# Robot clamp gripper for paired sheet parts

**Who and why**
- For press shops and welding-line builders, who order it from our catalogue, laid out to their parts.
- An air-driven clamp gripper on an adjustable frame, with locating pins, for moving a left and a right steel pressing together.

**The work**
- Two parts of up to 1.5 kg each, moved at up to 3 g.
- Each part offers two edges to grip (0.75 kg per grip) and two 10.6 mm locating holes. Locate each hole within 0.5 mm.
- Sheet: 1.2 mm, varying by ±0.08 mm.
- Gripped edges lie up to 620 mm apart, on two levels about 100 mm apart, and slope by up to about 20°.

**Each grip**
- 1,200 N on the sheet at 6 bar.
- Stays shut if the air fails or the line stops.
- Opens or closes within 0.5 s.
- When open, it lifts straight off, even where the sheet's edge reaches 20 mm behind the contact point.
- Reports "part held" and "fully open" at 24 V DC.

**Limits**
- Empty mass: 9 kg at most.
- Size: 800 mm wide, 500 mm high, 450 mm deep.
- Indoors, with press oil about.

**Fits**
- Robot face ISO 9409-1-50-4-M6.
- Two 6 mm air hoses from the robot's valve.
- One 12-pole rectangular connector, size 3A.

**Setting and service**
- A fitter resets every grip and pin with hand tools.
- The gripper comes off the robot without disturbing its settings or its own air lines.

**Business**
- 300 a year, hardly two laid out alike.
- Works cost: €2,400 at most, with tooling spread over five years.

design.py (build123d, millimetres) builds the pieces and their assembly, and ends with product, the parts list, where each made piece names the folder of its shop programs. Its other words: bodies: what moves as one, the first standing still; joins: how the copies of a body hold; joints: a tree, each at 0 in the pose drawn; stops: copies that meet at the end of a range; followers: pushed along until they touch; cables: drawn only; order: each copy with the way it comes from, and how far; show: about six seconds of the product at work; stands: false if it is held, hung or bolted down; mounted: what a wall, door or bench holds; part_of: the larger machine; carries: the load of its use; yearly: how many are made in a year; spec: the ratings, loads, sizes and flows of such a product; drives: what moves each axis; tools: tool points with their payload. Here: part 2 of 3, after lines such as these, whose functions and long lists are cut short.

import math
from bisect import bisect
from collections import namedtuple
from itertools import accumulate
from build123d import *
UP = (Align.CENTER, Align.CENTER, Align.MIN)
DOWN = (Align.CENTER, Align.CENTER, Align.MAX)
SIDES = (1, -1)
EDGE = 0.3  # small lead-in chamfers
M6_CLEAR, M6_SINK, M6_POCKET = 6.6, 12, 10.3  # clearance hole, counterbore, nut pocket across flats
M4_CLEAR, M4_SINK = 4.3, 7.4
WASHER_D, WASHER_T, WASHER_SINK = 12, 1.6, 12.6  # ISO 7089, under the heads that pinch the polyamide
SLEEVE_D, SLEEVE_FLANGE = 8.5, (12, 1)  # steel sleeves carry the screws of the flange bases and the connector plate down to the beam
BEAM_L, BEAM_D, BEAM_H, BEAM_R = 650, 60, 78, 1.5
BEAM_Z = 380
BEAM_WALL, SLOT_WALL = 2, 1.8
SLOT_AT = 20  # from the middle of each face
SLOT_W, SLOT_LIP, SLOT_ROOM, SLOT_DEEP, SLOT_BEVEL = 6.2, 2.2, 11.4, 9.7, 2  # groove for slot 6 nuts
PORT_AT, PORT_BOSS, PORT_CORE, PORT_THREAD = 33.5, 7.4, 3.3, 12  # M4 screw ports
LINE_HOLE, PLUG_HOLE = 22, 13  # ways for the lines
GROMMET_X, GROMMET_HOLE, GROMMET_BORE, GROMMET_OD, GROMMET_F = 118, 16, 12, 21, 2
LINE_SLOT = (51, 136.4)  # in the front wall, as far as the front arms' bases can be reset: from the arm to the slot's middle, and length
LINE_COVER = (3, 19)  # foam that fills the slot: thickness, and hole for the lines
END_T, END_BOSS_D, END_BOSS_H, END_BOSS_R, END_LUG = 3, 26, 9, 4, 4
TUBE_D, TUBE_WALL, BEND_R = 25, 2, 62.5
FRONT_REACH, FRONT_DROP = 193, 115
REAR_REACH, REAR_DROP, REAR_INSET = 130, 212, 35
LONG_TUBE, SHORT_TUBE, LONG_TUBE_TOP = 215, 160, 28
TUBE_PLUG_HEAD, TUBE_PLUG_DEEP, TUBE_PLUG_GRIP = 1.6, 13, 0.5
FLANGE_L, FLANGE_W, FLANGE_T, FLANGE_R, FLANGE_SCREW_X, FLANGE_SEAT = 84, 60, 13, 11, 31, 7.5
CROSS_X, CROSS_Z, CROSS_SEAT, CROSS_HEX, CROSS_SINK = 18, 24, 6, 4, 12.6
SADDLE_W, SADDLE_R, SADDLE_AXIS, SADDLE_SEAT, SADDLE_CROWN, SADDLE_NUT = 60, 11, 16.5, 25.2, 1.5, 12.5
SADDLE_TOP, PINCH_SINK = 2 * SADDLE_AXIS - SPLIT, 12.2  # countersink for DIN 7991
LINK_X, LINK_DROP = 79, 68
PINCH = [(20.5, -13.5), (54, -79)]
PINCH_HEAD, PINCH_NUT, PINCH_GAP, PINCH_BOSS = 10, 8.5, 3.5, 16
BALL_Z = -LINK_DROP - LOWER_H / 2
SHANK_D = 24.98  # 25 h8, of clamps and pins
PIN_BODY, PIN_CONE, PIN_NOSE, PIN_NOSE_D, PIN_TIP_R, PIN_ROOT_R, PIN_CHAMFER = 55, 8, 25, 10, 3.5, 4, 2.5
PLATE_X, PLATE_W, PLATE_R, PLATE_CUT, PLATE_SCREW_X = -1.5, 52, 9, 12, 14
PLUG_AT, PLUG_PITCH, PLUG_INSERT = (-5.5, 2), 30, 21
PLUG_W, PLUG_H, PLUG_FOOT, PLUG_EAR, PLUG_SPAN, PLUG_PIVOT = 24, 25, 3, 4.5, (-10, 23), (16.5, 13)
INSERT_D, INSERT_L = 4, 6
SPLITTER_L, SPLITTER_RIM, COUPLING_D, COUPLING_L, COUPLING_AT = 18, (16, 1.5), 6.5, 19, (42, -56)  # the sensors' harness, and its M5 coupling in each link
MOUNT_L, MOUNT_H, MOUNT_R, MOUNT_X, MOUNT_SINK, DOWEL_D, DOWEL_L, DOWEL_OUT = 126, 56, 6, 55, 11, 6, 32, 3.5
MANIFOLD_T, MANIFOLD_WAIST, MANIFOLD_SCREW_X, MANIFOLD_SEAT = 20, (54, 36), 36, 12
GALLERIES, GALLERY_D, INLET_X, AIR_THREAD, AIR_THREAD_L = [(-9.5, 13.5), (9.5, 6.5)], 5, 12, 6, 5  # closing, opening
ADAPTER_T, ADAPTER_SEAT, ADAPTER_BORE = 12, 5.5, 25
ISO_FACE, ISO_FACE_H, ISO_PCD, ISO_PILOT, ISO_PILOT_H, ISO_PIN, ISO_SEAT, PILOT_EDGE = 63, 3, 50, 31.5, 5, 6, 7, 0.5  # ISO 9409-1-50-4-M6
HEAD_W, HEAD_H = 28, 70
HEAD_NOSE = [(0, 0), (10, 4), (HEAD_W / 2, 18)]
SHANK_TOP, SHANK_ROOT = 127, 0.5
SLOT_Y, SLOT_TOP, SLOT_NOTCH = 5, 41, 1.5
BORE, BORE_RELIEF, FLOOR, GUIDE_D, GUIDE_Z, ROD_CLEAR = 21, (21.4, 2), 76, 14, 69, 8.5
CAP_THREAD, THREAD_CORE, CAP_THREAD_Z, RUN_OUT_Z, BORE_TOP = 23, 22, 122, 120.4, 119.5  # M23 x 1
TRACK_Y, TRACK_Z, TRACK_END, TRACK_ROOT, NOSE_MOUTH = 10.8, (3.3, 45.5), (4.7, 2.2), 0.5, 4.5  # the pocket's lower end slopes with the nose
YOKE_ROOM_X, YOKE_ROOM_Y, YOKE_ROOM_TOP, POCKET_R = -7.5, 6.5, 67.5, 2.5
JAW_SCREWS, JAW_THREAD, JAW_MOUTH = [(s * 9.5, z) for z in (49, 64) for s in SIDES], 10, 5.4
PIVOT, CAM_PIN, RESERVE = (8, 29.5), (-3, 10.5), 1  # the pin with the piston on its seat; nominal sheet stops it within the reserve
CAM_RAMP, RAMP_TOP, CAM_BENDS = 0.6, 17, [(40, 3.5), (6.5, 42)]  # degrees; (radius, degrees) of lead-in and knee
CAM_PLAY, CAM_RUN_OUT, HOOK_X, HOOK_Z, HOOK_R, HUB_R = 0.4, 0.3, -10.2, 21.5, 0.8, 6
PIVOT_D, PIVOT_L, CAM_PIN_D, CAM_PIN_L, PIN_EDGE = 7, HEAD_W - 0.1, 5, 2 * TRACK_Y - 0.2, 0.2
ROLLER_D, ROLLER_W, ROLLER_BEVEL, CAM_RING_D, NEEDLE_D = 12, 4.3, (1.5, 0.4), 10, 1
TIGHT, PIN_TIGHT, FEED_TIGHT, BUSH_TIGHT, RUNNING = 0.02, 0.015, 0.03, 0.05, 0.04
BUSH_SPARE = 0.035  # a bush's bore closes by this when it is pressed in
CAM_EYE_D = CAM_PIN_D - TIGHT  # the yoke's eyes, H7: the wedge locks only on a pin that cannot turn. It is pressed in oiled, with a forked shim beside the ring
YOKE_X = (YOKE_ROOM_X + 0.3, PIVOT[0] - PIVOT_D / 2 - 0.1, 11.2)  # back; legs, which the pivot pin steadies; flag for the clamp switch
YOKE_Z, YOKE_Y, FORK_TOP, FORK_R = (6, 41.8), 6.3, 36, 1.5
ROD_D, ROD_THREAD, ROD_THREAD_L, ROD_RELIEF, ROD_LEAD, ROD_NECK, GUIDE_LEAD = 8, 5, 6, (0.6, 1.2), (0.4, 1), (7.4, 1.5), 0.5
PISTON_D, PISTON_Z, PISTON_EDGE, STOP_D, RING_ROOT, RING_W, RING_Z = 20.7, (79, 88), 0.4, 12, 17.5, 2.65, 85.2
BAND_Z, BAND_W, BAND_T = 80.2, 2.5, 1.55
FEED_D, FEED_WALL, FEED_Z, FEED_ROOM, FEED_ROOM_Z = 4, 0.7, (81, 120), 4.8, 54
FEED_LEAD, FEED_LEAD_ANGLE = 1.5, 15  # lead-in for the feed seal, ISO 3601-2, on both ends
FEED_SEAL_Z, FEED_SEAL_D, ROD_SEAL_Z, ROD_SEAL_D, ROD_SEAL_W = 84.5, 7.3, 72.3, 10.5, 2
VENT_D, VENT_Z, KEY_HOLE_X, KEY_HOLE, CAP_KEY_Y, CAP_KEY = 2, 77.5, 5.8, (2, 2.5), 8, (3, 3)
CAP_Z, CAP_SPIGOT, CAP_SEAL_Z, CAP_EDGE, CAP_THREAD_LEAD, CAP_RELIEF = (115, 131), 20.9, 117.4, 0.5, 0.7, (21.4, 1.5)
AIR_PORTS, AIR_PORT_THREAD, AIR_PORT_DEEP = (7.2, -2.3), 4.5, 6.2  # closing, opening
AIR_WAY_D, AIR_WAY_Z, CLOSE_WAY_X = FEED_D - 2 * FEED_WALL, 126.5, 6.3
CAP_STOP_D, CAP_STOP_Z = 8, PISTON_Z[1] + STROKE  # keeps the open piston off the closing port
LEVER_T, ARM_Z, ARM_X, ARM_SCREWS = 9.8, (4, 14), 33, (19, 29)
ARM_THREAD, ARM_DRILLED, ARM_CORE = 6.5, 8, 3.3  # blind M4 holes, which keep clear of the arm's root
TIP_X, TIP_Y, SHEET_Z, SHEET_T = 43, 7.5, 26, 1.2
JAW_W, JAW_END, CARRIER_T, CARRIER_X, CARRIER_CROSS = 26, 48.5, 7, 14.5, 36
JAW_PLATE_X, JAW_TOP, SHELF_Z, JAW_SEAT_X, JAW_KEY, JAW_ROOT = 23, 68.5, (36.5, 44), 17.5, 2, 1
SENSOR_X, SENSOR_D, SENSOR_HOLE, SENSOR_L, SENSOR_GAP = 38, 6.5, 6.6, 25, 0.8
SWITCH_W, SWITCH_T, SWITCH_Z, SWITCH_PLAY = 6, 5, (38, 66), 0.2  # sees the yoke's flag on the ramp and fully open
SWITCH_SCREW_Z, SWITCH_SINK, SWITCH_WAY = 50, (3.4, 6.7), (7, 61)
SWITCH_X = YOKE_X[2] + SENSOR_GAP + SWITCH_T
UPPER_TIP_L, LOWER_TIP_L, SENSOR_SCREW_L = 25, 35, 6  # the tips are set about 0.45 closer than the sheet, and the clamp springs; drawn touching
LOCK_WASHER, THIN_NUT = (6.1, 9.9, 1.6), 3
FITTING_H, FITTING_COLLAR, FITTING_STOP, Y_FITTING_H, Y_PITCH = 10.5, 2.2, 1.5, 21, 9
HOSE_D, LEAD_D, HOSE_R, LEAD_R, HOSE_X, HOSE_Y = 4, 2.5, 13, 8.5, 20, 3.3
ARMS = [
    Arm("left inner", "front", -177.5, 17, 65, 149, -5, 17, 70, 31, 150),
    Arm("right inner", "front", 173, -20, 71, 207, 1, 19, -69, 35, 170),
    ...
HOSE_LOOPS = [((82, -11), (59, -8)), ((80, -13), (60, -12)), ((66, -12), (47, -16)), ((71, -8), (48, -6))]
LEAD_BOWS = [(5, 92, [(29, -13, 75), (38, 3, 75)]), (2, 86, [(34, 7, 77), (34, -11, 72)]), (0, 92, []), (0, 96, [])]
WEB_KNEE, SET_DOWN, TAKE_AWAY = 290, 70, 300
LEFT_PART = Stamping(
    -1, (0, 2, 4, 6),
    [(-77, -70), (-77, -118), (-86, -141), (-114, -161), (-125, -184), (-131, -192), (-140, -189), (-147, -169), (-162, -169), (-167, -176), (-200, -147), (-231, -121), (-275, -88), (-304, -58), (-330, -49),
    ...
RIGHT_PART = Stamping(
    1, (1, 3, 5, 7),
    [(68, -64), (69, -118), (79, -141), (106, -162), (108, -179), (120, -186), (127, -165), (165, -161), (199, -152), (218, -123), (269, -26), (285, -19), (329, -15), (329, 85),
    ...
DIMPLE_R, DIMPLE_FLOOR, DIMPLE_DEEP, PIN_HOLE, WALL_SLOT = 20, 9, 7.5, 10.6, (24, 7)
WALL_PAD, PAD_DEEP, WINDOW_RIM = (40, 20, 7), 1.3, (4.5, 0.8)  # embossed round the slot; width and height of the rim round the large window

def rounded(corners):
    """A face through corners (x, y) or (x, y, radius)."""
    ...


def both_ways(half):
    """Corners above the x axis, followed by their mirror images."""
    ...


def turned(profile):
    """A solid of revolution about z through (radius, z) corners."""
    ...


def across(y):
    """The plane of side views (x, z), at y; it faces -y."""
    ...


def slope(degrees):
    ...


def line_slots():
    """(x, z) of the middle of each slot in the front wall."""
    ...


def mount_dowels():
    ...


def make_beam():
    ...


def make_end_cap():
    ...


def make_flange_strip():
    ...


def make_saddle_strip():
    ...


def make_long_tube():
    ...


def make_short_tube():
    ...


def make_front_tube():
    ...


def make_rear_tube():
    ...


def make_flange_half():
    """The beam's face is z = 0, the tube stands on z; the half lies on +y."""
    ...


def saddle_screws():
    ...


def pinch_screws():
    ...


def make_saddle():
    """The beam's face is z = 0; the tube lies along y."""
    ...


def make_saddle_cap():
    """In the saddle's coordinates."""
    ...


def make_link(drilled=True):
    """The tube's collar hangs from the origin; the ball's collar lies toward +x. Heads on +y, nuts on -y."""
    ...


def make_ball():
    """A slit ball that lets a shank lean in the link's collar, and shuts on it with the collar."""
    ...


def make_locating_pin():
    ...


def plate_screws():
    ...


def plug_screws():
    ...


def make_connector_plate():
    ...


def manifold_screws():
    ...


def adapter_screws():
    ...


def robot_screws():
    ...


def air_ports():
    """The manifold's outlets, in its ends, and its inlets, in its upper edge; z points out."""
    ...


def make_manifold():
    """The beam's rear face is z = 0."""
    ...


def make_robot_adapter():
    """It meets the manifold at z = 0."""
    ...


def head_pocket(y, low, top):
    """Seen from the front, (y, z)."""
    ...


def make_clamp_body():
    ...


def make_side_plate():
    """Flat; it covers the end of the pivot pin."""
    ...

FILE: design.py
def make_cylinder_cap():
    r, thread, rim, (low, top), (relief_d, relief_w) = CAP_SPIGOT / 2, CAP_THREAD / 2, SHANK_D / 2, CAP_Z, CAP_RELIEF
    a, b, relief = CAP_SEAL_Z - RING_W / 2, CAP_SEAL_Z + RING_W / 2, SHANK_TOP - relief_w
    with BuildPart() as cap:
        add(turned([(0, CAP_STOP_Z), (CAP_STOP_D / 2, CAP_STOP_Z), (CAP_STOP_D / 2, low),
                    (r - EDGE, low), (r, low + EDGE), (r, a), (RING_ROOT / 2, a), (RING_ROOT / 2, b), (r, b), (r, CAP_THREAD_Z), (thread - CAP_THREAD_LEAD, CAP_THREAD_Z),
                    (thread, CAP_THREAD_Z + CAP_THREAD_LEAD), (thread, relief), (relief_d / 2, relief), (relief_d / 2, SHANK_TOP), (rim, SHANK_TOP), (rim, top - CAP_EDGE), (rim - CAP_EDGE, top), (0, top)]))
        with Locations(*((x, 0, top) for x in AIR_PORTS)):
            Cylinder(2.5, AIR_PORT_THREAD, align=DOWN, mode=Mode.SUBTRACT)  # M5
            Cylinder(2.1, AIR_PORT_DEEP, align=DOWN, mode=Mode.SUBTRACT)
        with Locations((0, 0, CAP_STOP_Z)):
            Cylinder((FEED_D - FEED_TIGHT) / 2, FEED_Z[1] - CAP_STOP_Z, align=UP, mode=Mode.SUBTRACT)
            Cylinder(AIR_WAY_D / 2, AIR_WAY_Z - CAP_STOP_Z, align=UP, mode=Mode.SUBTRACT)  # opening air, to the feed tube
        with Locations((CLOSE_WAY_X, 0, low)):
            Cylinder(VENT_D / 2, AIR_WAY_Z - low, align=UP, mode=Mode.SUBTRACT)  # closing air
        with Locations(*((0, s * CAP_KEY_Y, top) for s in SIDES)):
            Hole(CAP_KEY[0] / 2, CAP_KEY[1])  # for a pin spanner
    return cap.part


def feed_tube_skin():
    """(radius, z) from end to end."""
    r, tip, (low, top) = FEED_D / 2, FEED_D / 2 - FEED_LEAD * slope(FEED_LEAD_ANGLE), FEED_Z
    return [(tip, low), (r, low + FEED_LEAD), (r, top - FEED_LEAD), (tip, top)]


def make_feed_tube():
    """Carries the opening air through the piston. It goes in either way up; tumbling rounds the edges of its lead-ins."""
    bore = FEED_D / 2 - FEED_WALL
    with BuildPart() as tube:
        add(turned([(bore, FEED_Z[0]), *feed_tube_skin(), (bore, FEED_Z[1])]))
    return tube.part


def make_piston():
    r, rod, thread, (low, top), shoulder, (cut, relief), c = PISTON_D / 2, (ROD_D - RUNNING) / 2, ROD_THREAD / 2, PISTON_Z, YOKE_Z[1], ROD_RELIEF, PISTON_EDGE
    a, b, end, band, (neck_d, neck_w) = RING_Z - RING_W / 2, RING_Z + RING_W / 2, shoulder - ROD_THREAD_L, BORE / 2 - BAND_T, ROD_NECK
    with BuildPart() as piston:
        add(turned([(0, end), (thread - cut, end), (thread, end + cut), (thread, shoulder - relief), (thread - cut, shoulder - relief), (thread - cut, shoulder), (rod - ROD_LEAD[0], shoulder),
                    (rod, shoulder + ROD_LEAD[1]), (rod, FLOOR - neck_w), (neck_d / 2, FLOOR - neck_w), (neck_d / 2, FLOOR), (STOP_D / 2, FLOOR), (STOP_D / 2, low), (r - c, low), (r, low + c),
                    (r, BAND_Z), (band, BAND_Z), (band, BAND_Z + BAND_W), (r, BAND_Z + BAND_W), (r, a), (RING_ROOT / 2, a), (RING_ROOT / 2, b), (r, b), (r, top - c), (r - c, top), (0, top)]))
        with Locations((0, 0, top)):
            Cylinder(FEED_ROOM / 2, top - FEED_ROOM_Z, align=DOWN, mode=Mode.SUBTRACT)
        with Locations((0, 0, FEED_SEAL_Z)):
            Cylinder(FEED_SEAL_D / 2, RING_W, mode=Mode.SUBTRACT)
        with Locations(Pos(0, 0, VENT_Z) * Rot(90, 0, 0)):
            Cylinder(VENT_D / 2, STOP_D + 1, mode=Mode.SUBTRACT)
        with Locations(*((s * KEY_HOLE_X, 0, top) for s in SIDES)):
            Hole(KEY_HOLE[0] / 2, KEY_HOLE[1])  # for a pin spanner
    return piston.part


def make_rod_guide():
    r, bore, a, b = (GUIDE_D + BUSH_TIGHT) / 2, (ROD_D + BUSH_SPARE) / 2, ROD_SEAL_Z - ROD_SEAL_W / 2, ROD_SEAL_Z + ROD_SEAL_W / 2
    with BuildPart() as guide:
        add(turned([(bore, GUIDE_Z), (r - GUIDE_LEAD, GUIDE_Z), (r, GUIDE_Z + GUIDE_LEAD), (r, FLOOR), (bore + GUIDE_LEAD, FLOOR), (bore, FLOOR - GUIDE_LEAD), (bore, b),
                    (ROD_SEAL_D / 2, b), (ROD_SEAL_D / 2, a), (bore, a)]))
    return guide.part


def yoke_outline():
    """Seen from the front, (y, z): a fork that straddles the lever."""
    low, top = YOKE_Z
    half = [(SLOT_Y, FORK_TOP, FORK_R), (SLOT_Y, low), (YOKE_Y, low), (YOKE_Y, top, POCKET_R)]
    return rounded(half + [(-c[0], *c[1:]) for c in reversed(half)])


def make_yoke():
    outline, (back, legs, flag) = yoke_outline(), YOKE_X
    with BuildPart() as yoke:
        with BuildSketch(Plane.YZ.offset(back)):
            add(outline)
        extrude(amount=flag - back)
        with Locations((legs, 0, FORK_TOP)):
            Box(HEAD_W, HEAD_W, HEAD_H, align=(Align.MIN, Align.CENTER, Align.MAX), mode=Mode.SUBTRACT)
        with Locations(Pos(CAM_PIN[0], 0, CAM_PIN[1]) * Rot(90, 0, 0)):
            Cylinder(CAM_EYE_D / 2, HEAD_W, mode=Mode.SUBTRACT)
        with Locations((0, 0, YOKE_Z[1])):
            Cylinder(ROD_THREAD / 2, YOKE_Z[1] - FORK_TOP, align=DOWN, mode=Mode.SUBTRACT)  # M5; the rod is set against its shoulder with thread locker
    return yoke.part


def make_ground_pin(d, length):
    """Pressed into reamed holes; z = 0 is its middle."""
    with BuildPart() as pin:
        Cylinder((d + PIN_TIGHT) / 2, length)
        chamfer(pin.edges().filter_by(GeomType.CIRCLE), PIN_EDGE)
    return pin.part


def make_pivot_pin():
    return make_ground_pin(PIVOT_D, PIVOT_L)


def make_cam_pin():
    return make_ground_pin(CAM_PIN_D, CAM_PIN_L)


def make_ground_ring(bore, d, width, bevel):
    """z = 0 is its middle; bevel: how far the edge is set back across the face and along the rim."""
    a, r, end = (bore + RUNNING) / 2, d / 2, width / 2
    with BuildPart() as ring:
        add(turned(both_ways([(a, end), (r - bevel[0], end), (r, end - bevel[1])])))
    return ring.part


def make_roller():
    return make_ground_ring(CAM_PIN_D, ROLLER_D, ROLLER_W, ROLLER_BEVEL)


def make_cam_ring():
    return make_ground_ring(CAM_PIN_D + 2 * NEEDLE_D, CAM_RING_D, LEVER_T, (PIN_EDGE, PIN_EDGE))


def cam_path():
    """Middle of the lever's slot: ramp, lead-in and knee. The ring clamps on the flank toward the tips."""
    x, z = CAM_PIN[0] - CAM_PLAY / 2, CAM_PIN[1] + RESERVE
    with BuildLine(mode=Mode.PRIVATE) as path:
        run = Line(*((x + (level - z) * slope(CAM_RAMP), level) for level in (CAM_PIN[1] - CAM_RUN_OUT, RAMP_TOP)))
        for radius, turn in CAM_BENDS:
            run = JernArc(run @ 1, run % 1, radius, -turn)
    return path.wire()


def lever_outline():
    """The slot is open to the back between the heel and the hook by which the ring opens the jaw."""
    (x, z), crown, heel = PIVOT, PIVOT[0] - HUB_R * slope(7.5), (-10.5, 5.8)
    blank = rounded([HEAD_NOSE[0], (HEAD_NOSE[1][0], ARM_Z[0], 3.5), (ARM_X, ARM_Z[0]), (ARM_X, ARM_Z[1], 2.5), (21, ARM_Z[1], 4), (x + HUB_R, z), (x + HUB_R, z + HUB_R, HUB_R - 0.01),
                     (crown, z + HUB_R, HUB_R - 0.1), (HOOK_X, z + HUB_R + (HOOK_X - crown) * slope(15), 9), (HOOK_X, HOOK_Z, HOOK_R), (CAM_PIN[0], HOOK_Z),
                     (CAM_PIN[0], heel[1] + (CAM_PIN[0] - heel[0]) * slope(55)), heel, (-HEAD_NOSE[1][0], HEAD_NOSE[1][1])])
    path = cam_path()
    with BuildSketch(mode=Mode.PRIVATE) as outline:
        add(blank)
        SlotArc(path, CAM_RING_D + CAM_PLAY, mode=Mode.SUBTRACT)
        for tip in (HOOK_Z, CAM_PIN[1]):
            fillet(outline.vertices().sort_by_distance((CAM_PIN[0] - CAM_RING_D / 2, tip, 0))[0], HOOK_R)
    return outline.sketch


def make_jaw_lever():
    outline = lever_outline()
    drilled = turned([(0, 0), (ARM_CORE / 2, 0), (ARM_CORE / 2, ARM_DRILLED), (0, ARM_DRILLED + ARM_CORE / 2 / slope(59))])
    with BuildPart() as lever:
        with BuildSketch(Plane.XZ):
            add(outline)
            with Locations(PIVOT):
                Circle((PIVOT_D + RUNNING) / 2, mode=Mode.SUBTRACT)
        extrude(amount=LEVER_T / 2, both=True)
        with Locations(*((x, 0, ARM_Z[0]) for x in ARM_SCREWS)):
            Cylinder(2, ARM_THREAD, align=UP, mode=Mode.SUBTRACT)  # M4
            add(drilled, mode=Mode.SUBTRACT)
    return lever.part


def carrier_outline():
    return rounded(both_ways([(CARRIER_X, LEVER_T / 2), (CARRIER_CROSS, LEVER_T / 2, 4), (CARRIER_CROSS, JAW_W / 2, 3), (JAW_END, JAW_W / 2, 1)]))


def make_moving_jaw():
    outline = carrier_outline()
    with BuildPart() as jaw:
        with BuildSketch(Plane.XY.offset(ARM_Z[0])):
            add(outline)
            with Locations(*((x, 0) for x in ARM_SCREWS)):
                Circle(M4_CLEAR / 2, mode=Mode.SUBTRACT)
            with Locations(*((TIP_X, s * TIP_Y) for s in SIDES)):
                Circle(3, mode=Mode.SUBTRACT)  # M6
        extrude(amount=-CARRIER_T)
    return jaw.part


def fixed_jaw_outline():
    x = HEAD_W / 2
    return rounded([(x, SHELF_Z[0]), (JAW_END, SHELF_Z[0]), (JAW_END, SHELF_Z[1]), (JAW_PLATE_X, SHELF_Z[1], JAW_ROOT), (JAW_PLATE_X, JAW_TOP), (x, JAW_TOP)])


def jaw_key_outline():
    """(y, z) of the key that sits in the head's pocket and takes the clamping force."""
    return head_pocket(YOKE_ROOM_Y - 0.05, TRACK_Z[1], YOKE_ROOM_TOP - 0.05)


def make_fixed_jaw():
    outline, key = fixed_jaw_outline(), jaw_key_outline()
    with BuildPart() as jaw:
        with BuildSketch(Plane.XZ):
            add(outline)
        extrude(amount=HEAD_W / 2, both=True)
        with BuildSketch(Plane.YZ.offset(HEAD_W / 2)):
            add(key)
        extrude(amount=-JAW_KEY)
        with Locations((SWITCH_X, 0, 0)):
            Box(SWITCH_T, SWITCH_W + SWITCH_PLAY, HEAD_H, align=(Align.MAX, Align.CENTER, Align.MIN), mode=Mode.SUBTRACT)
        with Locations(Plane((JAW_PLATE_X, 0, SWITCH_SCREW_Z), z_dir=(1, 0, 0))):
            CounterSinkHole(SWITCH_SINK[0] / 2, SWITCH_SINK[1] / 2, counter_sink_angle=90)
        with Locations(Plane((JAW_PLATE_X, 0, SWITCH_WAY[1]), z_dir=(1, 0, 0))):
            Hole(SWITCH_WAY[0] / 2)  # the sheet's sensor is threaded through here
        with Locations(*(Plane((JAW_SEAT_X, y, z), z_dir=(1, 0, 0)) for y, z in JAW_SCREWS)):
            Cylinder(M4_CLEAR / 2, JAW_SEAT_X - HEAD_W / 2, align=DOWN, mode=Mode.SUBTRACT)
            Cylinder(M4_SINK / 2, JAW_PLATE_X - JAW_SEAT_X, align=UP, mode=Mode.SUBTRACT)
        with Locations(*((TIP_X, s * TIP_Y, SHELF_Z[1]) for s in SIDES)):
            Hole(3)  # M6
        with Locations((SENSOR_X, 0, SHELF_Z[1])):
            Hole(SENSOR_HOLE / 2)
        with Locations(Plane((JAW_END, 0, sum(SHELF_Z) / 2), z_dir=(1, 0, 0))):
            Cylinder(1.5, JAW_END - SENSOR_X, align=DOWN, mode=Mode.SUBTRACT)  # M3
    return jaw.part


# ---------------------------------------------------------------- bought parts
def hex_socket(af, depth, z):
    with BuildPart(mode=Mode.PRIVATE) as socket:
        with BuildSketch(Plane.XY.offset(z)):
            RegularPolygon(af / 2, 6, major_radius=False)
        extrude(amount=-depth)
    return socket.part


def make_cap_screw(d, length):
    head, key, c = {3: 5.5, 4: 7, 6: 10}[d] / 2, {3: 2.5, 4: 3, 6: 5}[d], d / 10
    with BuildPart() as screw:
        add(turned([(0, -length), (d / 2 - c, -length), (d / 2, c - length), (d / 2, 0), (head, 0), (head, d - c), (head - c, d), (0, d)]))
        add(hex_socket(key, 0.55 * d, d), mode=Mode.SUBTRACT)
    return screw.part


def make_countersunk_screw(d, length, flare=1.12):
    head, key, c = flare * d, {2.5: 1.5, 3: 2, 4: 2.5, 6: 4}[d], d / 10
    with BuildPart() as screw:
        add(turned([(0, -length), (d / 2 - c, -length), (d / 2, c - length), (d / 2, d / 2 - head), (head, 0), (0, 0)]))
        add(hex_socket(key, 0.44 * d, 0), mode=Mode.SUBTRACT)
    return screw.part


def make_set_screw(d, length):
    c = d / 10
    with BuildPart() as screw:
        add(turned([(0, -length), (d / 2 - c, -length), (d / 2, c - length), (d / 2, -c), (d / 2 - c, 0), (0, 0)]))
        add(hex_socket(d / 2, 0.6 * d, 0), mode=Mode.SUBTRACT)
    return screw.part


def make_nut(height):
    """M6."""
    with BuildPart() as nut:
        with BuildSketch():
            RegularPolygon(5, 6, major_radius=False)
        extrude(amount=height)
        add(turned([(3, 0), (5, 0), (6, 0.6), (6, height - 0.6), (5, height), (3, height)]), mode=Mode.INTERSECT)
    return nut.part


def make_slot_nut():
    """M6, for slot 6; z = 0 bears under the groove's lips."""
    half = [(2.95, 0.9), (2.95, 0), (5.3, 0), (5.3, -3.2), (3.5, -5)]
    section = rounded(half + [(-y, z) for y, z in reversed(half)])
    with BuildPart() as nut:
        with BuildSketch(Plane.YZ.offset(-6)):
            add(section)
        extrude(amount=17)
        with Locations((8.9, 0, -4.7)):
            Sphere(1.5)
        Cylinder(3, 20, mode=Mode.SUBTRACT)
    return nut.part


def make_dowel(d, length):
    r, c = d / 2, d / 12
    with BuildPart() as pin:
        add(turned([(0, 0), (r - c, 0), (r, c), (r, length - c), (r - c, length), (0, length)]))
    return pin.part


def make_ring(bore, d, height):
    with BuildPart() as ring:
        with BuildSketch():
            Circle(d / 2)
            Circle(bore / 2, mode=Mode.SUBTRACT)
        extrude(amount=height)
    return ring.part


def make_split_ring(bore, d, height, gap):
    with BuildPart() as ring:
        add(make_ring(bore, d, height))
        with Locations(Pos(d / 2, 0, height / 2) * Rot(30, 0, 0)):
            Box(d / 2, gap, 4 * height, mode=Mode.SUBTRACT)
    return ring.part


def make_insert():
    """M3; its outer end is z = 0."""
    with BuildPart() as insert:
        Cylinder(INSERT_D / 2, INSERT_L, align=DOWN)
        Hole(1.5)
    return insert.part


def make_sleeve():
    bore, r, (rim, thick) = M6_CLEAR / 2, SLEEVE_D / 2, SLEEVE_FLANGE
    with BuildPart() as sleeve:
        add(turned([(bore, 0), (rim / 2, 0), (rim / 2, thick), (r, thick), (r, FLANGE_SEAT - EDGE), (r - EDGE, FLANGE_SEAT), (bore, FLANGE_SEAT)]))
    return sleeve.part


def make_tube_plug():
    """The tube's end is z = 0; the ribs fold back in it."""
    r, bore = TUBE_D / 2 - 0.1, TUBE_D / 2 - TUBE_WALL
    with BuildPart() as plug:
        add(turned([(0, TUBE_PLUG_HEAD), (r, TUBE_PLUG_HEAD, 1), (r, 0), (bore - 1.2, 0), (bore - 1.2, -TUBE_PLUG_DEEP), (bore - 2.8, -TUBE_PLUG_DEEP), (bore - 2.8, 0), (0, 0)]))
        with Locations(*((0, 0, -3 * n) for n in range(1, 5))):
            add(make_ring(2 * bore - 3, 2 * bore + TUBE_PLUG_GRIP, 0.9))
    return plug.part


def make_o_ring(bore, cord):
    with BuildPart() as ring:
        Torus((bore + cord) / 2, cord / 2)
    return ring.part


def make_slot_cover():
    """Drawn as pressed in; the beam's front face is z = 0, and the cover lies a little below it, clear of the base."""
    (middle, length), (thick, hole) = LINE_SLOT, LINE_COVER
    with BuildPart() as cover:
        with BuildSketch(Plane.XY.offset(-EDGE)):
            SlotOverall(length, LINE_HOLE)
            with Locations((-middle, 0)):
                Circle(hole / 2, mode=Mode.SUBTRACT)
        extrude(amount=-thick)
    return cover.part


def make_grommet():
    bore, hole, rim, far = GROMMET_BORE / 2, GROMMET_HOLE / 2, GROMMET_OD / 2, -BEAM_WALL - GROMMET_F
    with BuildPart() as grommet:
        add(turned([(bore, GROMMET_F, 0.4), (rim, GROMMET_F, 0.8), (rim, 0), (hole, 0), (hole, -BEAM_WALL), (hole + 0.8, -BEAM_WALL), (hole - 0.6, far), (bore, far, 0.4)]))
    return grommet.part


def make_fitting(thread, tube):
    """A compact push-in fitting, screwed in by the hexagon socket in its bore; it seats on z = 0."""
    af = tube + 4
    with BuildPart() as body:
        with BuildSketch():
            RegularPolygon(af / 2, 6, major_radius=False)
        extrude(amount=FITTING_H - 2)
        add(turned([(0, -3.5), (thread / 2 - 0.4, -3.5), (thread / 2, -3.1), (thread / 2, 0), (af / 2 - 0.2, 0), (af / 2 - 0.2, FITTING_H - 0.4), (af / 2 - 0.6, FITTING_H), (0, FITTING_H)]))
        add(hex_socket(2.5, 6, 2), mode=Mode.SUBTRACT)
        with Locations((0, 0, FITTING_H)):
            Cylinder(tube / 2 + 0.1, FITTING_H - FITTING_STOP, align=DOWN, mode=Mode.SUBTRACT)
            Cylinder(tube / 2 + 0.8, 3, align=DOWN, mode=Mode.SUBTRACT)
        with Locations((0, 0, FITTING_H - 3)):
            Cylinder(tube / 2 + 1.3, 1, align=UP, mode=Mode.SUBTRACT)
    return body.part


def make_y_fitting():
    """A push-in Y fitting whose twin body swivels on its hexagon; it seats on z = 0."""
    r, fork = AIR_THREAD / 2, Y_FITTING_H - FITTING_H
    with BuildPart() as body:
        add(turned([(0, -3.5), (r - 0.4, -3.5), (r, -3.1), (r, 0), (4, 0), (4, fork), (0, fork)]))
        with BuildSketch():
            RegularPolygon(5, 6, major_radius=False)
        extrude(amount=4)
        with BuildSketch(Plane.XY.offset(fork - 4)):
            SlotCenterToCenter(Y_PITCH, HOSE_D + 4)
        extrude(amount=FITTING_H + 4)
        with BuildSketch(Plane.XY.offset(fork - 2.5)):
            SlotCenterToCenter(Y_PITCH, 3)
        extrude(amount=3, mode=Mode.SUBTRACT)
        Cylinder(1.5, 2 * fork - 1, mode=Mode.SUBTRACT)
        with Locations(*((s * Y_PITCH / 2, 0, Y_FITTING_H) for s in SIDES)):
            Cylinder(1.5, FITTING_H, align=DOWN, mode=Mode.SUBTRACT)
            Cylinder(HOSE_D / 2 + 0.1, FITTING_H - FITTING_STOP, align=DOWN, mode=Mode.SUBTRACT)
            Cylinder(HOSE_D / 2 + 0.8, 3, align=DOWN, mode=Mode.SUBTRACT)
            with Locations((0, 0, -3)):
                Cylinder(HOSE_D / 2 + 1.3, 1, align=UP, mode=Mode.SUBTRACT)
    return body.part


def make_fitting_collar(tube):
    r, top = tube / 2, FITTING_H + FITTING_COLLAR
    with BuildPart() as collar:
        add(turned([(r + 0.1, FITTING_H - 3), (r + 1.3, FITTING_H - 3), (r + 1.3, FITTING_H - 2), (r + 0.8, FITTING_H - 2), (r + 0.8, top - 1.3), (r + 2.2, top - 1.3), (r + 2.2, top, 0.5), (r + 0.1, top)]))
    return collar.part


def make_cable_tie():
    """Drawn round two hoses that run along y."""
    with BuildPart() as tie:
        with BuildSketch(Plane.XZ):
            SlotOverall(2 * HOSE_Y + HOSE_D + 2, HOSE_D + 2.4)
            SlotOverall(2 * HOSE_Y + HOSE_D + 0.4, HOSE_D + 0.8, mode=Mode.SUBTRACT)
        extrude(amount=1.25, both=True)
        with Locations((HOSE_Y, 0, -HOSE_D / 2 - 0.8)):
            Box(4.5, 4.5, 3.6, align=DOWN)
        fillet(tie.faces().sort_by(Axis.Z)[0].edges(), 0.8)
    return tie.part


def make_sensor():
    r = SENSOR_D / 2
    with BuildPart() as sensor:
        add(turned([(0, 0), (r - 0.3, 0), (r, 0.3), (r, SENSOR_L - 3), (r - 1.2, SENSOR_L), (0, SENSOR_L)]))
    return sensor.part


def make_clamp_switch():
    """In the clamp's coordinates."""
    with BuildPart() as switch:
        with Locations((SWITCH_X, 0, SWITCH_Z[0])):
            Box(SWITCH_T, SWITCH_W, SWITCH_Z[1] - SWITCH_Z[0], align=(Align.MAX, Align.CENTER, Align.MIN))
        with Locations(Plane((SWITCH_X, 0, SWITCH_SCREW_Z), z_dir=(1, 0, 0))):
            Hole(1.5)  # M3
    return switch.part


def make_coupling_half():
    """Moulded on its lead; it meets its mate at z = 0."""
    r = COUPLING_D / 2
    with BuildPart() as half:
        add(turned([(0, 0), (r - EDGE, 0), (r, EDGE), (r, 6), (r - 0.4, 6), (r - 0.4, COUPLING_L - 5), (LEAD_D / 2 + 0.6, COUPLING_L), (0, COUPLING_L)]))
    return half.part


def make_splitter():
    """The face of the connector's plate is z = 0."""
    r, (rim, thick) = PLUG_HOLE / 2 - 0.2, SPLITTER_RIM
    with BuildPart() as splitter:
        add(turned([(0, 0), (rim / 2, 0), (rim / 2, -thick), (r, -thick), (r, -SPLITTER_L, 1), (0, -SPLITTER_L)]))
    return splitter.part


def make_connector_housing():
    """Its foot lies on z = 0; the mouth faces +y."""
    x, (low, top) = PLUG_W / 2, PLUG_SPAN
    ear, rim = PLUG_PITCH / 2 + PLUG_EAR + 0.5, (PLUG_H - PLUG_INSERT) / 2
    foot = rounded(both_ways([(-ear, 0, PLUG_EAR), (-x, 14, 3), (x, 14, 3), (ear, 0, PLUG_EAR)]))
    with BuildPart() as housing:
        with Locations((0, low, 0)):
            Box(PLUG_W, top - low, PLUG_H, align=(Align.CENTER, Align.MIN, Align.MIN))
        fillet(housing.edges().filter_by(lambda e: e.center().Z > 1 and e.center().Y < top - 1), 2.5)
        with BuildSketch():
            add(foot)
            with Locations(*((s * PLUG_PITCH / 2, 0) for s in SIDES)):
                Circle(3.3 / 2, mode=Mode.SUBTRACT)
        extrude(amount=PLUG_FOOT)
        with Locations((0, low + 2, rim)):
            Box(PLUG_INSERT, top - low, PLUG_INSERT, align=(Align.CENTER, Align.MIN, Align.MIN), mode=Mode.SUBTRACT)
        Cylinder(PLUG_HOLE / 2, 4, align=UP, mode=Mode.SUBTRACT)
        with Locations(Pos(0, *PLUG_PIVOT) * Rot(0, 90, 0)):
            with Locations((0, 0, x + 1.7), (0, 0, -x - 1.7)):
                Cylinder(1.5, 3.4)
            with Locations((0, 0, x + 3), (0, 0, -x - 3)):
                Cylinder(2.6, 1)
        with Locations((0, 13, PLUG_H)):
            Cylinder(2.9, 1.2, align=DOWN, mode=Mode.SUBTRACT)
    return housing.part


def make_connector_lever():
    x, top, (py, pz), t = PLUG_W / 2 + 1.2, PLUG_SPAN[1], PLUG_PIVOT, 1
    front = rounded([(-x - t, top), (x + t, top), (x + t, top + 8.5), (5.5, top + 8.5, 2.5), (5.5, top + 17.5, 5), (-5.5, top + 17.5, 5), (-5.5, top + 8.5, 2.5), (-x - t, top + 8.5)])
    arm = rounded([(py - 4, pz - 4, 3), (top + 9, pz - 2, 3), (top + 9, PLUG_H + 1 + t), (top, PLUG_H + 1 + t), (py - 4, pz + 4, 3)])
    with BuildPart() as lever:
        with BuildSketch(Plane.XY.offset(PLUG_H + 1)):
            add(front)
        extrude(amount=t)
        with BuildSketch(Plane.YZ.offset(x), Plane.YZ.offset(-x - t)):
            add(arm)
            with Locations(PLUG_PIVOT):
                Circle(1.5, mode=Mode.SUBTRACT)
        extrude(amount=t)
    return lever.part


def make_connector_insert():
    """Twelve poles and earth."""
    with BuildPart() as insert:
        with Locations((0, PLUG_SPAN[1], PLUG_H / 2)):
            Box(PLUG_INSERT, 13, PLUG_INSERT, align=(Align.CENTER, Align.MAX, Align.CENTER))
        with Locations(across(PLUG_SPAN[1] - 8)):
            with Locations(*((x, PLUG_H / 2 + z) for x in (-6.6, -2.2, 2.2, 6.6) for z in (-6.6, -2.2, 2.2)), (0, PLUG_H / 2 + 6.6)):
                Cylinder(1.1, 8, align=DOWN, mode=Mode.SUBTRACT)
    return insert.part


def make_connector_screw():
    with BuildPart() as screw:
        add(turned([(0, -1.2), (2.6, -1.2), (2.6, 0.4, 1), (0, 0.4)]))
        with Locations(Pos(0, 0, 0.4) * Rot(0, 0, 40), Pos(0, 0, 0.4) * Rot(0, 0, 130)):
            Box(2.8, 0.7, 1.1, align=DOWN, mode=Mode.SUBTRACT)
    return screw.part


# ---------------------------------------------------------------- places
BEAM = Pos(0, 0, BEAM_Z)
FRONT = BEAM * Pos(0, -BEAM_D / 2, 0) * Rot(90, 0, 0)
REAR = BEAM * Pos(0, BEAM_D / 2, 0) * Rot(-90, 0, 0)
UNDER = BEAM * Pos(0, 0, -BEAM_H / 2) * Rot(180, 0, 0)
FACES = {"front": FRONT, "rear": REAR, "long": FRONT, "short": UNDER}  # where each kind of arm stands
ENDS = [BEAM * Plane((s * BEAM_L / 2, 0, 0), x_dir=(0, 1, 0), z_dir=(s, 0, 0)).location for s in (-1, 1)]
ADAPTER = REAR * Pos(0, 0, MANIFOLD_T)
PLATE = FRONT * Pos(PLATE_X, 0, 0)
PLUG = PLATE * Pos(*PLUG_AT, FLANGE_T)
Places = namedtuple("Places", "base tube link ball tool")


def set_arm(arm):
    """Where an arm's base, tube, link, ball and clamp or pin lie."""
    base = FACES[arm.kind] * Pos(arm.x, 0, 0)
    if arm.kind == "front":
        tube = base * Rot(0, 0, arm.swing - 90)
        link = tube * Pos(arm.drop, 0, FRONT_REACH) * Rot(0, -90, 0)
    elif arm.kind == "rear":
        out = math.copysign(1, arm.x)
        base *= Rot(0, 0, 90)
        tube = BEAM * Plane((arm.x - out * REAR_INSET, BEAM_D / 2 + SADDLE_AXIS, 0), x_dir=(0, 0, -1), z_dir=(out, 0, 0)).location
        link = tube * Pos(arm.drop, 0, REAR_REACH) * Rot(0, -90, 0)
    elif arm.kind == "long":
        tube = BEAM * Pos(arm.x, -BEAM_D / 2 - SADDLE_AXIS, LONG_TUBE_TOP)
        link = tube * Pos(0, 0, -arm.drop)
    else:
        tube = BEAM * Pos(arm.x, 0, -BEAM_H / 2)
        link = tube * Pos(0, 0, -arm.drop)
    link = link * Rot(0, 0, arm.turn)
    ball = link * Pos(LINK_X, 0, BALL_Z) * Rot(arm.tilt, arm.lean, 0)
    tool = ball * Rot(0, 0, arm.spin) * Pos(0, 0, -HEAD_H - arm.out if arm.kind in ("front", "rear") else arm.out)
    return Places(base, tube, link, ball, tool)


def point(place, x=0, y=0, z=0):
    return (place * Pos(x, y, z)).position


def way(place, x, y, z):
    return (point(place, x, y, z) - point(place)).normalized()


AT = [set_arm(arm) for arm in ARMS]

FLANGE_ARMS, SADDLE_ARMS = (0, 1, 6, 7), (2, 3, 4, 5)
CLAMPS = [at.tool for at in AT[:4]]
RODS = [at * Pos(0, 0, RESERVE) for at in CLAMPS]
CAPS = [at * Rot(0, 0, arm.cap) for at, arm in zip(CLAMPS, ARMS)]
HALVES = [AT[k].base * Rot(0, 0, a) for k in FLANGE_ARMS for a in (0, 180)]
SADDLES = [AT[k].base for k in SADDLE_ARMS]
CROSS_HEADS = [HALVES[n] for n in (1, 3, 4, 7)]  # the half of each flange base that takes the screw heads
TO_Y, FROM_Y, TO_X, FLIP = Rot(-90, 0, 0), Rot(90, 0, 0), Rot(0, 90, 0), Rot(180, 0, 0)  # z turned to +y, -y, +x and -z
AXLES = [at * Pos(CAM_PIN[0], 0, CAM_PIN[1]) * TO_Y for at in RODS]
TUBE_ENDS = [at.tube * Pos(0, 0, -length) * FLIP for at, length in zip(AT[4:], (LONG_TUBE, LONG_TUBE, SHORT_TUBE, SHORT_TUBE))]
COUPLINGS = [at.link * Pos(COUPLING_AT[0], 0, COUPLING_AT[1]) for at in AT[:4]]
BARRELS = [REAR * at * Pos(s * Y_PITCH / 2, 0, Y_FITTING_H - FITTING_H) for at in air_ports()[0] for s in (-1, 1)]  # of each outlet: to the front arm, to the rear arm


# ---------------------------------------------------------------- the stampings that the gripper holds
def evenly(rows, count):
    """So many rows at even steps along the line through the given ones."""
    far = [0, *accumulate(math.dist(a[:2], b[:2]) for a, b in zip(rows, rows[1:]))]
    places = [(min(bisect(far, s), len(rows) - 1), s) for s in (far[-1] * n / (count - 1) for n in range(count))]
    return [[a + (b - a) * (s - far[k - 1]) / (far[k] - far[k - 1]) for a, b in zip(rows[k - 1], rows[k])] for k, s in places]


def make_stamping(part):
    inner, outer = (CLAMPS[k] for k in part.arms[:2])
    tip, normal, tab = point(inner, TIP_X, 0, SHEET_Z), way(inner, 0, 0, 1), point(outer, TIP_X, 0, SHEET_Z).Z

    def height(x, y):
        return tip.Z - (normal.X * (part.side * min(abs(x), WEB_KNEE) - tip.X) + normal.Y * (y - tip.Y)) / normal.Z

    def fold(rows, toward, shape):
        """A wall that hangs from the web along rows, on the side toward +y (1) or -y; shape: how far it stands out at each share of its depth."""
        rows, faces = evenly(rows, 18), []
        for k, (x, y, depth, curl) in enumerate(rows):
            run = Vector(*rows[min(k + 1, len(rows) - 1)][:2]) - Vector(*rows[max(k - 1, 0)][:2])
            out = Vector(-run.Y, run.X).normalized()
            out *= math.copysign(1, out.Y * toward)
            rise = (height(x + out.X, y + out.Y) - height(x - out.X, y - out.Y)) / 2
            line = [Vector(v, z) for v, z in [(-4, -4 * rise), (-1.5, -1.5 * rise), (1, rise - 0.1), (4, 3 * rise - 2.2), (5.3, -7)] + [(v + curl * f**6, -7 - (depth - 7) * f) for v, f in shape]]
            square = [(line[min(i + 1, len(line) - 1)] - line[max(i - 1, 0)]).normalized().cross(Vector(0, 0, SHEET_T * 0.8)) for i in range(len(line))]
            a, b = ([p + n * s for p, n in zip(line, square)] for s in SIDES)
            steps = list(range(len(line)))
            wire = Wire([Edge.make_spline(a, parameters=steps), Edge.make_line(a[-1], b[-1]), Edge.make_spline(b[::-1], parameters=steps), Edge.make_line(b[0], a[0])])
            faces.append(Plane((x, y, height(x, y)), x_dir=out, z_dir=out.cross(Vector(0, 0, 1))) * wire)
        return Solid.make_loft(faces)

    knee = part.side * WEB_KNEE
    level = tip.Y + (height(knee, tip.Y) - tab) * normal.Z / normal.Y
    half, skew = SHEET_T / 2, SHEET_T / 2 / normal.Z
    start = height(knee, -220)
    profile = rounded([(-220, start + skew), (level + (skew - half) * normal.Z / normal.Y, tab + half, 20), (120, tab + half), (120, tab - half),
                       (level - (skew - half) * normal.Z / normal.Y, tab - half, 20), (-220, start - skew)])
    plan, trim = rounded([(x, y, 4) for x, y in part.web]), rounded(part.trim)
    walls = [fold(part.wall, 1, [(5.8, 0.15), (6, 0.35), (6, 0.54), (3, 0.7), (2, 0.85), (0, 1)]),
             fold(part.flange, -1, [(5.6, 0.18), (5.8, 0.42), (6, 0.68), (8, 0.9), (14, 1)] if part.side < 0 else [(5.6, 1)])]
    pin = point(AT[part.arms[2]].tool)
    dimple = Plane((pin.X, pin.Y, height(pin.X, pin.Y)), z_dir=normal).location
    dish = turned([(0, half - DIMPLE_DEEP), (DIMPLE_FLOOR, half - DIMPLE_DEEP, 6), (DIMPLE_R + 0.6, half - 0.1), (DIMPLE_R + 1, 0.1 - half), (DIMPLE_FLOOR + 0.3, -half - DIMPLE_DEEP, 7), (0, -half - DIMPLE_DEEP)])
    (x0, y0, *_), (x1, y1, *_) = part.wall[1:3]
    run = Vector(x1 - x0, y1 - y0, height(x1, y1) - height(x0, y0))
    slot = Plane(part.slot, x_dir=run, z_dir=(-run.Y, run.X, 0))
    with BuildPart(mode=Mode.PRIVATE) as pad:
        add(Pos(slot.z_dir * part.side * PAD_DEEP) * walls[0])
        with BuildSketch(slot):
            RectangleRounded(*WALL_PAD)
            offset(amount=SHEET_T)
        extrude(amount=20, both=True, mode=Mode.INTERSECT)
    with BuildPart(mode=Mode.PRIVATE) as web:
        with BuildSketch(*(Plane((x, 0, height(x, 0) - height(knee, 0)), x_dir=(0, 1, 0), z_dir=(1, 0, 0)) for x in (part.side * 50, knee, part.side * 380))):
            add(profile)
        loft(ruled=True)
    with BuildPart(mode=Mode.PRIVATE) as rim:
        add(Pos(0, 0, -WINDOW_RIM[1]) * web.part)
        x, y, length, width, angle = part.windows[0]
        with BuildSketch():
            with Locations((x, y)):
                SlotOverall(length + 2 * WINDOW_RIM[0], width + 2 * WINDOW_RIM[0], rotation=angle)
        extrude(amount=BEAM_Z, mode=Mode.INTERSECT)
    with BuildPart() as stamping:
        add([web.part, rim.part])
        with BuildSketch():
            add(plan)
            for x, y, length, width, angle in part.windows:
                with Locations((x, y)):
                    SlotOverall(length, width, rotation=angle, mode=Mode.SUBTRACT)
        extrude(amount=BEAM_Z, mode=Mode.INTERSECT)
        with Locations(dimple):
            Cylinder(DIMPLE_R - 0.5, 10, mode=Mode.SUBTRACT)
            add(dish)
        for wall in walls:
            add(wall)
        for k in part.arms[2:]:
            with Locations(AT[k].tool):
                Cylinder(PIN_HOLE / 2, PIN_BODY + PIN_CONE + PIN_NOSE, align=DOWN, mode=Mode.SUBTRACT)
        with BuildSketch(slot):
            RectangleRounded(*WALL_PAD)
        extrude(amount=20, both=True, mode=Mode.SUBTRACT)
        add(pad.part)
        with BuildSketch(slot):
            SlotOverall(*WALL_SLOT)
        extrude(amount=20, both=True, mode=Mode.SUBTRACT)
        with BuildSketch(Plane.XZ):
            add(trim)
        extrude(amount=100, both=True, mode=Mode.SUBTRACT)
        split(bisect_by=Plane.XY)
    return stamping.part


def make_left_stamping():
    return make_stamping(LEFT_PART)


def make_right_stamping():
    return make_stamping(RIGHT_PART)


# ---------------------------------------------------------------- hoses and leads
def route(corners):
    """Body, point and direction along a line through corners (body, point, bend radius); bends that would overlap share the straight between them."""
    points = [c[1] for c in corners]
    runs = [b - a for a, b in zip(points, points[1:])]
    halves = [0, *(math.radians(a.get_angle(b)) / 2 for a, b in zip(runs, runs[1:])), 0]
    reaches = [c[2] * math.tan(half) for c, half in zip(corners, halves)]
    shares = [min(1, run.length / max(a + b, 1)) for run, a, b in zip(runs, reaches, reaches[1:])]
    through = [(corners[0][0], points[0], runs[0].normalized())]
    for k in range(1, len(runs)):
        if halves[k] > 0.01:
            (body, here, _), a, b, reach = corners[k], runs[k - 1].normalized(), runs[k].normalized(), reaches[k] * min(shares[k - 1:k + 1])
            through += [(body, here - a * reach, a), (body, here + (b - a).normalized() * reach * math.tan(halves[k] / 2), (a + b).normalized()), (body, here + b * reach, b)]
    through.append((corners[-1][0], points[-1], runs[-1].normalized()))
    return [t for k, t in enumerate(through) if not k or (t[1] - through[k - 1][1]).length > 0.5]


def body_of(k, part):
    return f"{ARMS[k].name} {part}"


def in_the_tube(k, x, y, z):
    """A point in a bent tube's first leg, on the line that lies at (x, y) of the link in its second."""
    a, b, _ = point(Rot(0, 0, ARMS[k].turn), x, y)
    return point(AT[k].tube, -a, b, z if z is not None else a + (FRONT_REACH if ARMS[k].kind == "front" else REAR_REACH))


def up_the_tube(k, x, y, low, radius):
    """From the open end of a bent tube up round its bend."""
    tube = body_of(k, "tube")
    return [(tube, point(AT[k].link, x, y, low), radius), (tube, in_the_tube(k, x, y, None), BEND_R + point(Rot(0, 0, ARMS[k].turn), x, y).X)]


def tube_end(k):
    """How far below the link's top the lines turn."""
    return min(ARMS[k].drop - (FRONT_DROP if ARMS[k].kind == "front" else REAR_DROP) - 4.5, -54)


def hose_loop(k, n):
    """Corners of the closing (n = 0) or opening hose, from the clamp's fitting over to the link."""
    at, y, clamp, link = AT[k].link, HOSE_Y * SIDES[n], body_of(k, "shank"), body_of(k, "link")
    mouth = CAPS[k] * Pos(AIR_PORTS[n], 0, CAP_Z[1] + FITTING_H + FITTING_COLLAR)
    return [(clamp, point(mouth, z=FITTING_STOP - FITTING_H - FITTING_COLLAR), 0), (clamp, point(mouth, z=8), HOSE_R), *((link, point(at, x, y, z), HOSE_R) for x, z in (*HOSE_LOOPS[k], (HOSE_X, -35), (HOSE_X, tube_end(k))))]


def hose(k, n):
    x, y, tube = HOSE_X - 2 * HOSE_R, HOSE_Y * SIDES[n], body_of(k, "tube")
    corners, port = hose_loop(k, n) + up_the_tube(k, x, y, tube_end(k), HOSE_R), BARRELS[4 * (k % 2) + 2 * n + k // 2]
    if k < 2:
        level, depth, grommet = BEAM_Z + 3 * SIDES[n], -8 + 3 * SIDES[n], math.copysign(GROMMET_X - 1, ARMS[k].x)
        turns = [Vector(in_the_tube(k, x, y, 0).X, depth, level), Vector(grommet, depth, level), Vector(grommet, BEAM_D / 2 + 24 - 8 * (1 - n), level), point(port, z=FITTING_H + 7)]
        corners += [(tube, in_the_tube(k, x, y, -4), 20), *(("frame", turn, HOSE_R) for turn in turns)]
    else:
        corners += [(tube, in_the_tube(k, x, y, -10 - 30 * n), 40), ("frame", point(port, z=90 - 30 * n), 40)]
    return route(corners + [("frame", point(port, z=FITTING_STOP), 0)])


def sensor_tail(k):
    """From the sheet's sensor to the clamp switch."""
    top, level = SHEET_Z + SHEET_T / 2 + SENSOR_GAP + SENSOR_L, SWITCH_WAY[1]
    return route([(body_of(k, "shank"), point(CLAMPS[k], x, 0, z), LEAD_R) for x, z in ((SENSOR_X, top), (SENSOR_X, level), (SWITCH_X, level))])


def clamp_lead(k):
    """From the clamp switch up to the plug in the link."""
    tool, clamp, link, x, (side, drop, bow) = CLAMPS[k], body_of(k, "shank"), body_of(k, "link"), (HEAD_W / 2 + SWITCH_X) / 2, LEAD_BOWS[k]
    return route([(clamp, point(tool, x, 0, SWITCH_Z[1]), 0), (clamp, point(tool, x, 0, SWITCH_Z[1] + LEAD_R + 2), LEAD_R), *((clamp, point(tool, *corner), LEAD_R) for corner in bow),
                  (link, point(AT[k].link, COUPLING_AT[0], side, -drop), LEAD_R), (link, point(COUPLINGS[k], z=-COUPLING_L - 4), LEAD_R), (link, point(COUPLINGS[k], z=-COUPLING_L), 0)])


def arm_lead(k):
    """From the socket in the link through tube and beam to the splitter."""
    at, link, back, low = AT[k], body_of(k, "link"), HOSE_X + 4, tube_end(k) + 1
    corners = [(link, point(COUPLINGS[k], z=COUPLING_L), 0), (link, point(at.link, COUPLING_AT[0], 0, -28), LEAD_R), (link, point(at.link, back, 0, -28), LEAD_R),
               (link, point(at.link, back, 0, low), back / 2), *up_the_tube(k, 0, 0, low, back / 2)]
    x, y = 2 * math.copysign(1, ARMS[k].x), -2 if k < 2 else 2
    inside, grommet = point(PLUG, x, y, -SPLITTER_L - 9), math.copysign(GROMMET_X + 3, ARMS[k].x)
    turns = [point(at.tube, z=-12)] if k < 2 else [Vector(grommet, BEAM_D / 2 + SADDLE_AXIS, BEAM_Z), Vector(grommet, inside.Y, BEAM_Z)]
    return route(corners + [("frame", turn, LEAD_R) for turn in (*turns, inside, point(PLUG, x, y, -SPLITTER_L))])


def connector_cores():
    """From the splitter to the connector's contacts."""
    return route([("frame", point(PLUG, 0, y, z), LEAD_R) for y, z in ((0, 0), (0, PLUG_H / 2), (PLUG_SPAN[1] - 12, PLUG_H / 2))])


def tie_places(k):
    """Two ties hold the hoses together over each link."""
    places = []
    for corner, spot in ((2, 1), (3, 2)):
        (_, a, u), (_, b, v) = (route(hose_loop(k, n)[corner - 1:corner + 2])[spot] for n in (0, 1))
        places.append(Plane((a + b) / 2, x_dir=(b - a) - (u + v).normalized() * (b - a).dot((u + v).normalized()), z_dir=(b - a).cross(u + v)).location)
    return places


def copies(name, unit=0, each=1):
    """The names of a piece's copies in one unit that has each of them."""
    return [f"{name}-{unit * each + n + 1}" for n in range(each)]


def one(name, unit=0):
    return copies(name, unit)[0]


if __name__ == "__main__":
    flange_half, saddle, saddle_cap, link, ball, locating_pin, end_cap = make_flange_half(), make_saddle(), make_saddle_cap(), make_link(), make_ball(), make_locating_pin(), make_end_cap()
    front_tube, rear_tube, long_tube, short_tube = make_front_tube(), make_rear_tube(), make_long_tube(), make_short_tube()
    clamp_body, side_plate, cylinder_cap, feed_tube, piston, rod_guide = make_clamp_body(), make_side_plate(), make_cylinder_cap(), make_feed_tube(), make_piston(), make_rod_guide()
    yoke, jaw_lever, moving_jaw, fixed_jaw = make_yoke(), make_jaw_lever(), make_moving_jaw(), make_fixed_jaw()
    pivot_pin, cam_pin, roller, cam_ring = make_pivot_pin(), make_cam_pin(), make_roller(), make_cam_ring()
    m6 = {length: make_cap_screw(6, length) for length in (16, 20, 30, 35)}
    jaw_screw, arm_screw, plug_screw, cover_screw, end_screw = make_cap_screw(4, 30), make_cap_screw(4, 12), make_cap_screw(3, 8), make_countersunk_screw(2.5, 4), make_countersunk_screw(4, 12)
    switch_screw, pinch_screw = make_countersunk_screw(3, 10), make_countersunk_screw(6, 30, 1)
    upper_tip, lower_tip, sensor_screw = make_set_screw(6, UPPER_TIP_L), make_set_screw(6, LOWER_TIP_L), make_set_screw(3, SENSOR_SCREW_L)
    nut, thin_nut, slot_nut, grommet, cable_tie, tube_plug = make_nut(5.2), make_nut(THIN_NUT), make_slot_nut(), make_grommet(), make_cable_tie(), make_tube_plug()
    washer, lock_washer, sleeve, insert, mount_dowel = make_ring(6.4, WASHER_D, WASHER_T), make_split_ring(*LOCK_WASHER, 0.3), make_sleeve(), make_insert(), make_dowel(DOWEL_D, DOWEL_L)
    sensor, clamp_switch, coupling_half = make_sensor(), make_clamp_switch(), make_coupling_half()
    needles = make_ring(CAM_PIN_D + RUNNING / 2, CAM_PIN_D + 2 * NEEDLE_D + RUNNING / 2, LEVER_T)
    large_ring, rod_ring, feed_ring, guide_band = make_o_ring(17, 2), make_o_ring(8, 1.5), make_o_ring(4, 2), make_split_ring(BORE - 2 * BAND_T, BORE - RUNNING, BAND_W - 0.1, 0.8)
    clamp_fitting, outlet_fitting, inlet_fitting, small_collar, large_collar = make_fitting(5, 4), make_y_fitting(), make_fitting(6, 6), make_fitting_collar(4), make_fitting_collar(6)

    flange_screws = [at * Pos(s * FLANGE_SCREW_X, SLOT_AT, 0) for at in HALVES for s in SIDES]
    base_screws = [at * Pos(x, y, SADDLE_SEAT) for at in SADDLES for x, y in saddle_screws()]
    link_screws = [at.link * Pos(x, PINCH_HEAD, z) * TO_Y for at in AT for x, z in PINCH]
    plate_bolts = [PLATE * Pos(x, y, 0) for x, y in plate_screws()]
    manifold_bolts = [REAR * Pos(x, y, 0) for x, y in manifold_screws()]
    flange_strip, saddle_strip, slot_cover = make_flange_strip(), make_saddle_strip(), make_slot_cover()
    clamp_ports = [at * Pos(x, 0, CAP_Z[1]) for at in CAPS for x in AIR_PORTS]
    upper_seats, lower_seats = ([at * Pos(TIP_X, s * TIP_Y, z) for at in CLAMPS for s in SIDES] for z in (SHELF_Z[1], ARM_Z[0]))
    outlets, inlets = ([REAR * at for at in ports] for ports in air_ports())

    assembly = Compound(children=[
        BEAM * make_beam(),  # Beam-1
        *[at * end_cap for at in ENDS],  # End cap
        *[at * Pos(0, s * PORT_AT, END_T) * end_screw for at in ENDS for s in SIDES],  # End screw
        *[at * Pos(0, 0, -SLOT_LIP) * slot_nut for at in plate_bolts + manifold_bolts],  # Slot nut
        *[at * Pos(0, SLOT_AT, -SLOT_LIP) * flange_strip for at in HALVES],  # Flange strip
        *[FACES[ARMS[k].kind] * Pos(ARMS[k].x, s * SLOT_AT, -SLOT_LIP) * saddle_strip for k in SADDLE_ARMS for s in SIDES],  # Saddle strip
        *[REAR * Pos(s * GROMMET_X, 0, 0) * grommet for s in (-1, 1)],  # Grommet
        *[FRONT * Pos(x, z, 0) * Rot(0, 0, 90 + math.copysign(90, x)) * slot_cover for x, z in line_slots()],  # Slot cover
        REAR * make_manifold(),  # Manifold-1
        *[REAR * Pos(x, y, -DOWEL_OUT) * mount_dowel for x, y in mount_dowels()],  # Mount dowel
        *[at * Pos(0, 0, MANIFOLD_SEAT) * m6[20] for at in manifold_bolts],  # Manifold screw
        ADAPTER * make_robot_adapter(),  # Robot adapter-1
        ADAPTER * Pos(0, ISO_PCD / 2, ADAPTER_T + ISO_FACE_H - 11) * make_dowel(ISO_PIN, 16),  # Flange dowel-1
        *[ADAPTER * Pos(x, y, ISO_SEAT) * FLIP * m6[16] for x, y in robot_screws()],  # Robot screw
        *[ADAPTER * Pos(x, y, ADAPTER_SEAT) * m6[16] for x, y in adapter_screws()],  # Adapter screw
        *[at * outlet_fitting for at in outlets],  # Outlet fitting
        *[at * small_collar for at in BARRELS],  # Outlet collar
        *[at * inlet_fitting for at in inlets],  # Inlet fitting
        *[at * large_collar for at in inlets],  # Inlet collar
        PLATE * make_connector_plate(),  # Connector plate-1
        *[at * Pos(0, 0, FLANGE_SEAT) * m6[16] for at in plate_bolts],  # Plate screw
        *[at * sleeve for at in plate_bolts],  # Plate sleeve
        *[PLATE * Pos(x, y, FLANGE_T) * insert for x, y in plug_screws()],  # Threaded insert
        PLUG * make_splitter(),  # Splitter-1
        PLUG * make_connector_housing(),  # Connector housing-1
        PLUG * make_connector_lever(),  # Connector lever-1
        PLUG * make_connector_insert(),  # Connector insert-1
        PLUG * Pos(0, 13, PLUG_H) * make_connector_screw(),  # Connector stud-1
        *[PLATE * Pos(x, y, FLANGE_T + PLUG_FOOT) * plug_screw for x, y in plug_screws()],  # Connector screw
        *[at * flange_half for at in HALVES],  # Flange half
        *[at * Pos(0, 0, FLANGE_SEAT) * m6[16] for at in flange_screws],  # Flange screw
        *[at * sleeve for at in flange_screws],  # Flange sleeve
        *[at * Pos(s * CROSS_X, CROSS_SEAT, CROSS_Z) * TO_Y * m6[20] for at in CROSS_HEADS for s in SIDES],  # Cross screw
        *[at * Pos(s * CROSS_X, -CROSS_SEAT, CROSS_Z) * FROM_Y * Rot(0, 0, 30) * nut for at in CROSS_HEADS for s in SIDES],  # Cross nut
        *[at * saddle for at in SADDLES],  # Saddle
        *[at * saddle_cap for at in SADDLES],  # Saddle cap
        *[at * Pos(0, 0, WASHER_T) * m6[35] for at in base_screws],  # Saddle screw
        *[at * washer for at in base_screws],  # Saddle washer
        *[at * Pos(x, y, SADDLE_TOP - (PINCH_SINK - WASHER_D) / 2) * pinch_screw for at in SADDLES for x, y in pinch_screws()],  # Pinch screw
        *[at * Pos(x, y, SADDLE_NUT) * FLIP * Rot(0, 0, 30) * nut for at in SADDLES for x, y in pinch_screws()],  # Pinch nut
        *[at.tube * front_tube for at in AT[0:2]],  # Front tube
        *[at.tube * rear_tube for at in AT[2:4]],  # Rear tube
        *[at.tube * long_tube for at in AT[4:6]],  # Long tube
        *[at.tube * short_tube for at in AT[6:8]],  # Short tube
        *[at * tube_plug for at in TUBE_ENDS],  # Tube plug
        *[at.link * link for at in AT],  # Link
        *[at * Pos(0, 0, WASHER_T) * m6[30] for at in link_screws],  # Link screw
        *[at * washer for at in link_screws],  # Link washer
        *[at.link * Pos(x, -PINCH_NUT, z) * FROM_Y * Rot(0, 0, 30) * nut for at in AT for x, z in PINCH],  # Link nut
        *[at.ball * ball for at in AT],  # Ball
        *[at.tool * locating_pin for at in AT[4:]],  # Locating pin
        *[at * clamp_body for at in CLAMPS],  # Clamp body
        *[at * rod_guide for at in CLAMPS],  # Rod guide
        *[at * Pos(0, 0, ROD_SEAL_Z) * rod_ring for at in CLAMPS],  # Rod seal
        *[at * piston for at in RODS],  # Piston
        *[at * Pos(0, 0, RING_Z) * large_ring for at in RODS],  # Piston seal
        *[at * Pos(0, 0, BAND_Z + 0.05) * guide_band for at in RODS],  # Guide band
        *[at * Pos(0, 0, FEED_SEAL_Z) * feed_ring for at in RODS],  # Feed seal
        *[at * cylinder_cap for at in CAPS],  # Cylinder cap
        *[at * Pos(0, 0, CAP_SEAL_Z) * large_ring for at in CAPS],  # Cap seal
        *[at * feed_tube for at in CAPS],  # Feed tube
